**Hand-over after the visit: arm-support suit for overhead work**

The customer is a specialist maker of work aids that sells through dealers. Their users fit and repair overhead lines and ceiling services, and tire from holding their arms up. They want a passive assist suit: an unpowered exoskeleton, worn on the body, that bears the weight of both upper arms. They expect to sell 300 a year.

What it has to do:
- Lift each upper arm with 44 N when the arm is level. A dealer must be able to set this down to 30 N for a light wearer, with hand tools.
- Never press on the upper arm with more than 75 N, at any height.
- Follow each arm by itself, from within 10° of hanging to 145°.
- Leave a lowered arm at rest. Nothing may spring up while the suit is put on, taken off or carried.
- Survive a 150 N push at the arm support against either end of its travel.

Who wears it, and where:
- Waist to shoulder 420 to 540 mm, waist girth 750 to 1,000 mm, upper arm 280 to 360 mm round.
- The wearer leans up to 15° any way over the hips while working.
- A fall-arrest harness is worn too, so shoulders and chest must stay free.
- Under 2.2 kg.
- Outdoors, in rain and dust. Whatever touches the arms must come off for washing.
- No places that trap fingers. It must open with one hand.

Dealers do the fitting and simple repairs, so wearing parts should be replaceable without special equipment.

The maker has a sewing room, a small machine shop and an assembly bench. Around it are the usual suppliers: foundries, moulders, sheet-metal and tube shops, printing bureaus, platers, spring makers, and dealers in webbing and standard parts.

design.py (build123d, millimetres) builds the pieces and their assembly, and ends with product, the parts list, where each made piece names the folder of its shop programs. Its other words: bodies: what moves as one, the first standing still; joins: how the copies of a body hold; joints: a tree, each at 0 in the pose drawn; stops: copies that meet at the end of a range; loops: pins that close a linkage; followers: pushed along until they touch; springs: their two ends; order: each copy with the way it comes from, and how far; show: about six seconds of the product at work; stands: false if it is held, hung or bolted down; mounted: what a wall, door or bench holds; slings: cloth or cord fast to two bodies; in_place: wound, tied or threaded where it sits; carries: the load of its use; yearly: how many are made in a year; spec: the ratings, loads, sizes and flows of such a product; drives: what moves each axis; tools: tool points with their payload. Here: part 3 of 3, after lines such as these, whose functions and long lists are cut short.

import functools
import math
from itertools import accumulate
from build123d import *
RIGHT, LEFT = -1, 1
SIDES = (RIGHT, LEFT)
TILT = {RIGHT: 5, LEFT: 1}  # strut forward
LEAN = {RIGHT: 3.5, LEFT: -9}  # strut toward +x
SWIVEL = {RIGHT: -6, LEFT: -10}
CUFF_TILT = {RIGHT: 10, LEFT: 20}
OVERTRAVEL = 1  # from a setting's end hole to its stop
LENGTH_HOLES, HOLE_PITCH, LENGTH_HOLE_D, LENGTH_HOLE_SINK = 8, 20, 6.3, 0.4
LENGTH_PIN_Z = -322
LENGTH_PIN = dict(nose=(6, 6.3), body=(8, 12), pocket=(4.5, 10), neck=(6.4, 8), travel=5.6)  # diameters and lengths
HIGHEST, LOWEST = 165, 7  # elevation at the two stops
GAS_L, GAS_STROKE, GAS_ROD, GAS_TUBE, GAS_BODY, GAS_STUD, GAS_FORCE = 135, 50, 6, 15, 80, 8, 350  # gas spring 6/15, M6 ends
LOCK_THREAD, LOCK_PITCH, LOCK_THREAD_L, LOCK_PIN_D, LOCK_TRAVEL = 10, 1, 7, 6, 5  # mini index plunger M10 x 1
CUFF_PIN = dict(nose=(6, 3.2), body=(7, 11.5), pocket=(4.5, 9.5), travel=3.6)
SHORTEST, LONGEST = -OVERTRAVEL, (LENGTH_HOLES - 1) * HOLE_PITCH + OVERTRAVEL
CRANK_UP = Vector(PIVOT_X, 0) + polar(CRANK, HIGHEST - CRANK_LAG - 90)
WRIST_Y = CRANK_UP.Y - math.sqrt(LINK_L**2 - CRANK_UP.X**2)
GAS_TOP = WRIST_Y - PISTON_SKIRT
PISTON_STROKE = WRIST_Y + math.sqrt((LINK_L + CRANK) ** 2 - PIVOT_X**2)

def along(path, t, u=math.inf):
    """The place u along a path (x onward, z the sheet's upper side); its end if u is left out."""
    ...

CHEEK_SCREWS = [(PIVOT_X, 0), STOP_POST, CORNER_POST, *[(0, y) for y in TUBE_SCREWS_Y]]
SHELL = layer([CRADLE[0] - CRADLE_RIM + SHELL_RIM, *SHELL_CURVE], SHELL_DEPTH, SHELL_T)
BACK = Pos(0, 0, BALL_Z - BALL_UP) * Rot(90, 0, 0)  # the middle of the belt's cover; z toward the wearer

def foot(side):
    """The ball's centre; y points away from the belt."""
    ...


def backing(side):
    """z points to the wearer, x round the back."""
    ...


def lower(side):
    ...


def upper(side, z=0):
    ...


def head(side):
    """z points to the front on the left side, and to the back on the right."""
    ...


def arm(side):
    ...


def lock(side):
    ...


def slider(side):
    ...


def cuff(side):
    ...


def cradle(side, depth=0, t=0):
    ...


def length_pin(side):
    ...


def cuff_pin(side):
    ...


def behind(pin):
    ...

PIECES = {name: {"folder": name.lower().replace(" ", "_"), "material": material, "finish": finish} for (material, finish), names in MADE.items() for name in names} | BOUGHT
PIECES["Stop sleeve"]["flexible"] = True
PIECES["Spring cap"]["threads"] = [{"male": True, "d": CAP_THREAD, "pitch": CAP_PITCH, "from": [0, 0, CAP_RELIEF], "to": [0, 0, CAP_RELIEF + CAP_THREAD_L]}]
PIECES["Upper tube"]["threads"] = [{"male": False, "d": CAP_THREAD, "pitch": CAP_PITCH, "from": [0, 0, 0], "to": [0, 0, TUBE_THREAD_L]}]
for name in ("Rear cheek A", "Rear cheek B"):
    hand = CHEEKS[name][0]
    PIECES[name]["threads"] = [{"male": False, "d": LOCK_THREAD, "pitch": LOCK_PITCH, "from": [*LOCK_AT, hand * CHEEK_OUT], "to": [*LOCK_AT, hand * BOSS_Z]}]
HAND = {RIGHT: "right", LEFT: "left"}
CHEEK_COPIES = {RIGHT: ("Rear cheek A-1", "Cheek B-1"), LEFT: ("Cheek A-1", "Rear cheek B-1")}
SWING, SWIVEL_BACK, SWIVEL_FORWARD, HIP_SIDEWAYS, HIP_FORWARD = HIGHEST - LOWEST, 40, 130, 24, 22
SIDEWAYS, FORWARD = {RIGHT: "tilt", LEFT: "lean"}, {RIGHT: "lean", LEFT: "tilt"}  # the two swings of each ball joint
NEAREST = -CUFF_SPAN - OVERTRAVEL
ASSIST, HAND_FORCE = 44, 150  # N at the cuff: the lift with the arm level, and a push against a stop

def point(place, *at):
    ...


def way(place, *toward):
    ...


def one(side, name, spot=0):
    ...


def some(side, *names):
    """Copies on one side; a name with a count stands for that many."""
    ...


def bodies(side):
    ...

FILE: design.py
def joins(side):
    pressed = [("Link pin", "Arm root"), ("Limit pin", "Arm link"), ("Retaining pin", "Anchor plug"), ("Stop sleeve", "Upper tube"), ("Hub bush", "Cuff slider"), ("Cuff stud", "Cuff shell")]
    pressed += [("Socket pin", "Foot bracket"), ("Bumper", "Stop block"), ("Rebound spring", "Piston")]
    glued = [("Cuff foam", "Cuff cover"), ("Hook tape", "Cuff shell"), ("Pad tape", "Cuff shell")]
    stitched = [("Cuff binding", "Cuff cover"), ("Cuff binding", "Cuff lining"), ("Tail hook", "Cuff strap"), ("Loop hook", "Cuff strap")]
    strap = f"{HAND[side].capitalize()} waist strap-1"
    return [
        *[[*some(side, a, b), how] for how, listed in (("press", pressed), ("glue", glued), ("sew", stitched)) for a, b in listed],
        *[[one(side, a, spot), one(side, b), "press"] for a, b in (("Standoff", "Backing plate"), ("Link bush", "Push link"), ("Pivot bush", "Arm root")) for spot in (0, 1)],
        *[[one(side, "Socket pin"), seat, "press"] for seat in some(side, ("Ball seat", 2))],
        [one(side, "Link pin", 1), one(side, "Piston"), "press"],
        [*some(side, "Guide bush", "Lower tube"), "snap"],
        [*some(side, "Cuff strap", "Cuff shell"), "tie"],  # closed on itself round the shell's bar with hook tape
        *[[*some(side, a, b), "glue"] for a, b in (("Cuff strap", "Hook tape"), ("Cuff cover", "Pad tape"))],  # hook and loop, which the wearer peels open
        [one(side, "Adjuster"), strap, "tie"],  # the ladder lock grips the strap, and lets it run when its lip is lifted
        [one(side, "Adjuster"), "Belt webbing-1", "sew"],  # the webbing is sewn to itself round the bar
        ["Buckle socket-1" if side == RIGHT else "Buckle plug-1", strap, "sew"],  # likewise
        [one(side, "Keeper"), strap, "sew"],
    ]


def hip(side, outward=0, forward=0, swivel=0):
    """A ball joint's three angles, for a strut that stands so far from upright and is swivelled forward."""
    return {SIDEWAYS[side]: side * LEAN[side] - outward, FORWARD[side]: TILT[side] - forward, "turn": -side * swivel - SWIVEL[side]}


def joints(side):
    my = lambda name: f"{HAND[side]} {name}"
    joint = lambda name, kind, on, moves, place, axis, **more: {"name": my(name), "type": kind, "on": on if on == "belt" else my(on), "moves": my(moves), "at": point(place), "axis": way(place, *axis), **more}
    # the ball swings 28 degrees every way and turns all round; listed are the ranges that a wearer uses
    ends = hip(side, HIP_SIDEWAYS, HIP_FORWARD, SWIVEL_FORWARD), hip(side, -HIP_SIDEWAYS, -HIP_FORWARD, -SWIVEL_BACK)
    cone = {name: sorted(end[name] for end in ends) for name in ends[0]}
    aside = {f"{HAND[-side]} hip.{SIDEWAYS[-side]}": hip(-side, 10)[SIDEWAYS[-side]]}
    return [
        joint("hip", "ball", "belt", "lower strut", lower(side), (0, 0, 1), range=cone, after=aside, holds_by="hand"),  # free: the arm in the cuff holds the strut up
        joint("strut length", "slide", "lower strut", "upper strut", upper(side, LENGTH_PIN_Z), (0, 0, 1), range=[SHORTEST, LONGEST], after={my("length button"): LENGTH_PIN["travel"]}, holds_by=some(side, "Length pin", "Lower tube")),
        joint("length button", "slide", "upper strut", "length pin", length_pin(side), (0, 0, -1), range=[0, LENGTH_PIN["travel"]]),
        joint("shoulder", "hinge", "upper strut", "arm", arm(side), (0, 0, 1), range=[-SWING, 0]),
        joint("parking lock", "slide", "upper strut", "lock pin", lock(side), (0, 0, -1), range=[0, LOCK_TRAVEL], after={my("shoulder"): -SWING}, holds_by=some(side, "Lock plunger", "Lock body")),
        joint("crank", "hinge", "arm", "push link", head(side) * Pos(CRANK_UP), (0, 0, 1)),
        joint("piston", "slide", "upper strut", "piston", upper(side, WRIST_Y), (0, 0, -1), range=[0, math.ceil(PISTON_STROKE)]),
        joint("gas spring", "slide", "upper strut", "gas tube", upper(side, GAS_TOP), (0, 0, -1), range=[0, math.ceil(PISTON_STROKE)]),
        joint("reach", "slide", "arm", "slider", slider(side), (0, 1, 0), range=[NEAREST, OVERTRAVEL], after={my("cuff button"): CUFF_PIN["travel"]}, holds_by=some(side, "Cuff pin", "Arm link")),
        joint("cuff button", "slide", "slider", "cuff pin", cuff_pin(side), (0, 0, -1), range=[0, CUFF_PIN["travel"]]),
        joint("cuff tilt", "hinge", "slider", "cuff", slider(side), (0, 0, 1), holds_by="hand"),  # free: it follows the arm in the cuff
    ]


def stops(side):
    ends = [
        ("shoulder", 0, "Arm root", "Stop block"),
        ("shoulder", -SWING, "Push link", "Stop block"),
        ("strut length", SHORTEST, "Spring cap", "Ball stud"),
        ("strut length", LONGEST, "Stop sleeve", "Guide bush"),
        ("length button", 0, "Length pin", "Upper tube"),
        ("length button", LENGTH_PIN["travel"], "Length pin", "Anchor plug"),
        ("reach", NEAREST, "Cuff slider", "Limit pin"),
        ("reach", OVERTRAVEL, "Cuff slider", "Limit pin"),
        ("cuff button", 0, "Cuff pin", "Arm link"),
        ("cuff button", CUFF_PIN["travel"], "Cuff pin", "Cuff slider"),
    ]
    return [{"joint": f"{HAND[side]} {joint}", "at": at, "between": some(side, a, b)} for joint, at, a, b in ends]


def loops(side):
    return [{"between": [f"{HAND[side]} push link", f"{HAND[side]} piston"], "at": point(upper(side, WRIST_Y)), "axis": way(head(side), 0, 0, 1)}]


def followers(side):
    """The gas keeps the spring's tube up against the piston."""
    return [{"joint": f"{HAND[side]} gas spring", "between": some(side, "Gas spring tube", "Piston"), "toward": -1}]


def springs(side):
    seats = [("Length spring", "upper strut", "length pin", length_pin(side), LENGTH_PIN), ("Cuff spring", "slider", "cuff pin", cuff_pin(side), CUFF_PIN)]
    return [{"copy": one(side, name), "from": [f"{HAND[side]} {seat}", point(place * behind(pin))], "to": [f"{HAND[side]} {pushed}", point(place, 0, 0, pin["pocket"][1] - pin["body"][1])]} for name, seat, pushed, place, pin in seats]


def put(copies, place, toward, travel, **more):
    return {"put": copies, "from": way(place, *toward), "travel": travel, **more}


def strut_steps(side):
    """One strut with its arm and cuff, built on the bench."""
    my, mine = (lambda *names: some(side, *names)), (lambda name, *spots: [one(side, name, spot) for spot in spots])
    group, whole = (lambda name, *steps: {"group": f"{HAND[side]} {name}", "steps": list(steps)}), (lambda name: [f"@{HAND[side]} {name}"])
    pressed = lambda name, place, pin: {one(side, name): way(place, 0, 0, -pin["travel"])}
    strut, swing, pad = head(side), arm(side), cuff(side)
    up, down, inward, ahead, behind_it = (0, 1, 0), (0, -1, 0), (-1, 0, 0), (0, 0, 1), (0, 0, -1)
    screws = range(len(CHEEK_SCREWS))
    return [
        group("link", {"put": my("Push link")}, put(my(("Link bush", 2)), strut, ahead, 10)),
        group("piston", {"put": my("Piston")}, put(my("Rebound spring"), strut, up, 10)),
        group(
            "drive",
            {"put": my("Arm root")},
            *[put(mine("Pivot bush", spot), strut, toward, 10) for spot, toward in enumerate((ahead, behind_it))],
            *[put(mine("Stub pin", spot), strut, toward, 10) for spot, toward in enumerate((ahead, behind_it))],
            put(whole("link"), strut, (1, 0, 0), 60),
            put(my("Link pin"), strut, ahead, 20),
            put(whole("piston"), strut, down, 40),
            put(mine("Link pin", 1), strut, ahead, 22),
            put(my("Head plug"), strut, inward, 40),
        ),
        group("stop", {"put": my("Stop block")}, put(my("Bumper"), strut, ahead, 20)),
        group("sleeve", {"put": my("Lower tube")}, put(my("Guide bush"), strut, up, 25)),
        group(
            "arm",
            {"put": my("Cuff slider")},
            put(my("Hub bush"), pad, ahead, 15),
            put(my("Cuff spring"), swing, inward, 25),
            put(my("Cuff pin"), swing, inward, 25),
            put(my("Arm link"), swing, down, 80, aside=pressed("Cuff pin", cuff_pin(side), CUFF_PIN)),
            put(my("Limit pin"), swing, ahead, 15),
        ),
        group(
            "pad",
            {"put": my("Cuff cover")},
            put(my("Cuff foam"), pad, up, 80),
            put(my("Cuff lining"), pad, up, 80),
            {"put": my("Cuff binding"), "in_place": "wound"},  # folded round the edge and sewn
        ),
        group(
            "cuff",
            {"put": my("Cuff shell")},
            put(my("Cuff stud"), pad, ahead, 35),
            put(my("Hook tape"), pad, down, 60),
            put(my("Pad tape"), pad, (0, 1, 0.3), 80),
            put(whole("pad"), pad, (0, 1, 0.3), 80),
            {"put": my("Cuff strap"), "in_place": "threaded"},
            put(my("Tail hook", "Loop hook"), pad, (1, 0, 0), 30),  # sewn on before the strap is threaded and its tail folded
        ),
        group(
            "strut",
            {"put": my("Anchor plug")},
            put(my("Length spring"), strut, inward, 25),
            put(my("Length pin"), strut, inward, 25),
            put(my("Retaining pin"), strut, down, 15),
            put(my("Gas spring tube", "Gas spring rod"), strut, up, 12),
            put(my("Upper tube"), strut, up, 200, aside=pressed("Length pin", length_pin(side), LENGTH_PIN)),
            put(my("Stop sleeve"), strut, down, 50),  # in the open, with its gap on the length pin
            put(whole("sleeve"), strut, up, 320, aside=pressed("Length pin", length_pin(side), LENGTH_PIN)),  # over the bare upper end
            put(whole("drive"), strut, up, 100),
            put(whole("stop"), strut, inward, 40),
            put([CHEEK_COPIES[side][0]], strut, ahead, 20),
            put(my(("Post", 2)), strut, behind_it, 40),
            put(mine("Head screw", *screws), strut, ahead, 20),
            put([CHEEK_COPIES[side][1]], strut, behind_it, 20),
            put(mine("Head screw", *[len(screws) + k for k in screws]), strut, behind_it, 20),
            put(my("Lock body", "Lock plunger"), lock(side), ahead, 12),
            put(my("Spring cap"), strut, down, 70),  # with the arm held up; until it is home the gas spring is slack, and the plug 4 mm lower than drawn
            put(my("Ball stud"), strut, down, 45),
            *[put(mine("Foot screw", spot), strut, toward, 12) for spot, toward in enumerate((ahead, behind_it))],
            put(whole("arm"), swing, up, 40),
            put(my(("Arm screw", 2)), pad, ahead, 20),
            put(my("Cuff hub"), pad, ahead, 20),
            put(whole("cuff"), pad, ahead, 35),
            put(my("Cuff washer"), pad, behind_it, 15),
            put(my("Lock nut"), pad, behind_it, 15),
            *[put(mine("Ball seat", spot), foot(side), (x, 0, 0), 15) for spot, x in enumerate((1, -1))],
        ),
    ]


def belt_steps():
    inside, outside = (0, 0, 1), (0, 0, -1)
    # the webbing is threaded through its adjusters, then sewn on
    steps = [{"put": ["Belt cover-1"]}, put(["Adjuster-1", "Adjuster-2"], BACK, (0, 1, 0), 60), {"put": ["Belt webbing-1"], "in_place": "threaded"}, put(["Belt stiffener-1"], BACK, (0, 1, 0), 80)]
    for side in SIDES:
        plate = f"{HAND[side]} backing"
        steps += [{"group": plate, "steps": [{"put": some(side, "Backing plate")}, put(some(side, ("Standoff", 2)), backing(side), inside, 10)]}, put([f"@{plate}"], backing(side), inside, 20)]
    steps += [put([name], BACK, inside, 120) for name in ("Belt foam-1", "Belt lining-1")]
    steps += [{"put": ["Belt binding-1"], "in_place": "wound"}, put(["Belt tab-1"], BACK, outside, 10)]  # folded round the edge and sewn
    steps += [put(["Buckle socket-1", "Buckle plug-1"], BACK, inside, 30)]
    return steps + [{"put": [name], "in_place": "threaded"} for name in ("Right waist strap-1", "Left waist strap-1", "Keeper-1", "Keeper-2")]


def mounting(side):
    bracket = [put(some(side, name), foot(side), (0, 1, 0), 20) for name in ("Foot bracket", ("Bracket screw", 2))]
    return [*bracket, *strut_steps(side), put([f"@{HAND[side]} strut"], foot(side), (0, 0, 1), 30), put(some(side, "Socket pin"), foot(side), (side, 0, 0), 30)]


def both(make):
    return [entry for side in SIDES for entry in make(side)]


def move(seconds, right, left=None):
    return {"move": {f"{HAND[side]} {name}": value for side, values in zip(SIDES, (right, left or right)) for name, value in values(side).items()}, "seconds": seconds}


def worn(elevation, swivel, outward=3, forward=0):
    """On the body: the cuff lies under the upper arm."""
    angles = lambda side: {f"hip.{name}": value for name, value in hip(side, outward, forward, swivel).items()}
    return lambda side: {**angles(side), "shoulder": elevation - HIGHEST, "cuff tilt": 90 - CUFF_TILT[side]}


SHOW = [
    move(0.3, lambda side: {"length button": LENGTH_PIN["travel"], "cuff button": CUFF_PIN["travel"]}),  # set to the wearer's size
    move(0.6, lambda side: {"strut length": 2 * HOLE_PITCH, "reach": -HOLE_PITCH}),
    move(0.2, lambda side: {"length button": 0, "cuff button": 0}),
    move(1.0, worn(100, 20)),
    move(1.0, worn(LOWEST, 20)),  # at rest, parked past dead centre
    move(0.2, lambda side: {"parking lock": LOCK_TRAVEL}),  # locked, as for putting on and taking off
    move(0.2, lambda side: {"parking lock": 0}),
    move(1.4, worn(135, 55, forward=6)),  # both arms overhead
    move(1.0, worn(155, 45, forward=8), worn(105, 65, forward=3)),  # each arm works by itself
]

product = {
    "name": "Passive upper-arm assist suit",
    "yearly": 300,
    "pieces": PIECES,
    "bodies": {"belt": ["Belt cover-1"], **bodies(RIGHT), **bodies(LEFT)},  # the belt bends, and its buckle opens
    "joins": [
        *[[name, "Belt cover-1", "sew"] for name in ("Belt webbing-1", "Belt stiffener-1", "Belt binding-1")],
        *[[name, "Belt binding-1", "sew"] for name in ("Belt lining-1", "Belt tab-1")],
        ["Belt foam-1", "Belt lining-1", "glue"],
        *both(joins),
        ["Short back strap-1", "Adjuster-3", "sew"],  # sewn to itself round the bar
        ["Keeper-3", "Long back strap-1", "sew"],
        ["Loop hook-3", "Long back strap-1", "sew"],
        # each of these three goes through a cheek's closed slot; the long one closes on itself with hook tape, the others are sewn
        ["Short back strap-1", "Cheek A-1", "tie"],
        ["Long back strap-1", "Cheek B-1", "tie"],
        ["Stow strap-1", "Cheek B-1", "tie"],
    ],
    "joints": both(joints),
    "stops": both(stops),
    "loops": both(loops),
    "followers": both(followers),
    "springs": both(springs),
    "slings": [["Long back strap-1", "left upper strut", "right upper strut"]],  # its left end runs through Adjuster-3, which sets its length
    "order": [
        *belt_steps(),
        *both(mounting),
        put(["Adjuster-3"], BACK, (0, 0, 1), 60),
        # each strap is threaded through its cheek's slot, and its lap is bar-tacked beside the head, or hooked on the long one
        *[{"put": [name], "in_place": "threaded"} for name in ("Short back strap-1", "Long back strap-1", "Keeper-3", "Loop hook-3", "Stow strap-1")],
    ],
    "show": SHOW,
    "tools": [{"on": one(side, "Cuff shell"), "at": point(cradle(side) * along(SHELL[:2], 0)), "payload_kg": round(ASSIST / 9.81, 1)} for side in SIDES],
    "drives": [],  # passive: the wearer moves every axis, and the gas springs only bear the arms' weight
    "stands": False,
    "mounted": ["Belt lining-1"],  # the wearer holds it, at the hips and in both cuffs
    "carries": [{"on": some(side, "Cuff shell"), "newtons": ASSIST} for side in SIDES],
    "spec": {
        "grams": 1850,
        "loads": [{"joint": f"{HAND[side]} shoulder", "newtons": HAND_FORCE} for side in SIDES],
        "work": [{"drive": f"{HAND[side]} shoulder", "by": "arm", "out": f"{HAND[side]} gas spring", "travel": math.floor(PISTON_STROKE), "newtons": GAS_FORCE} for side in SIDES],
    },
}
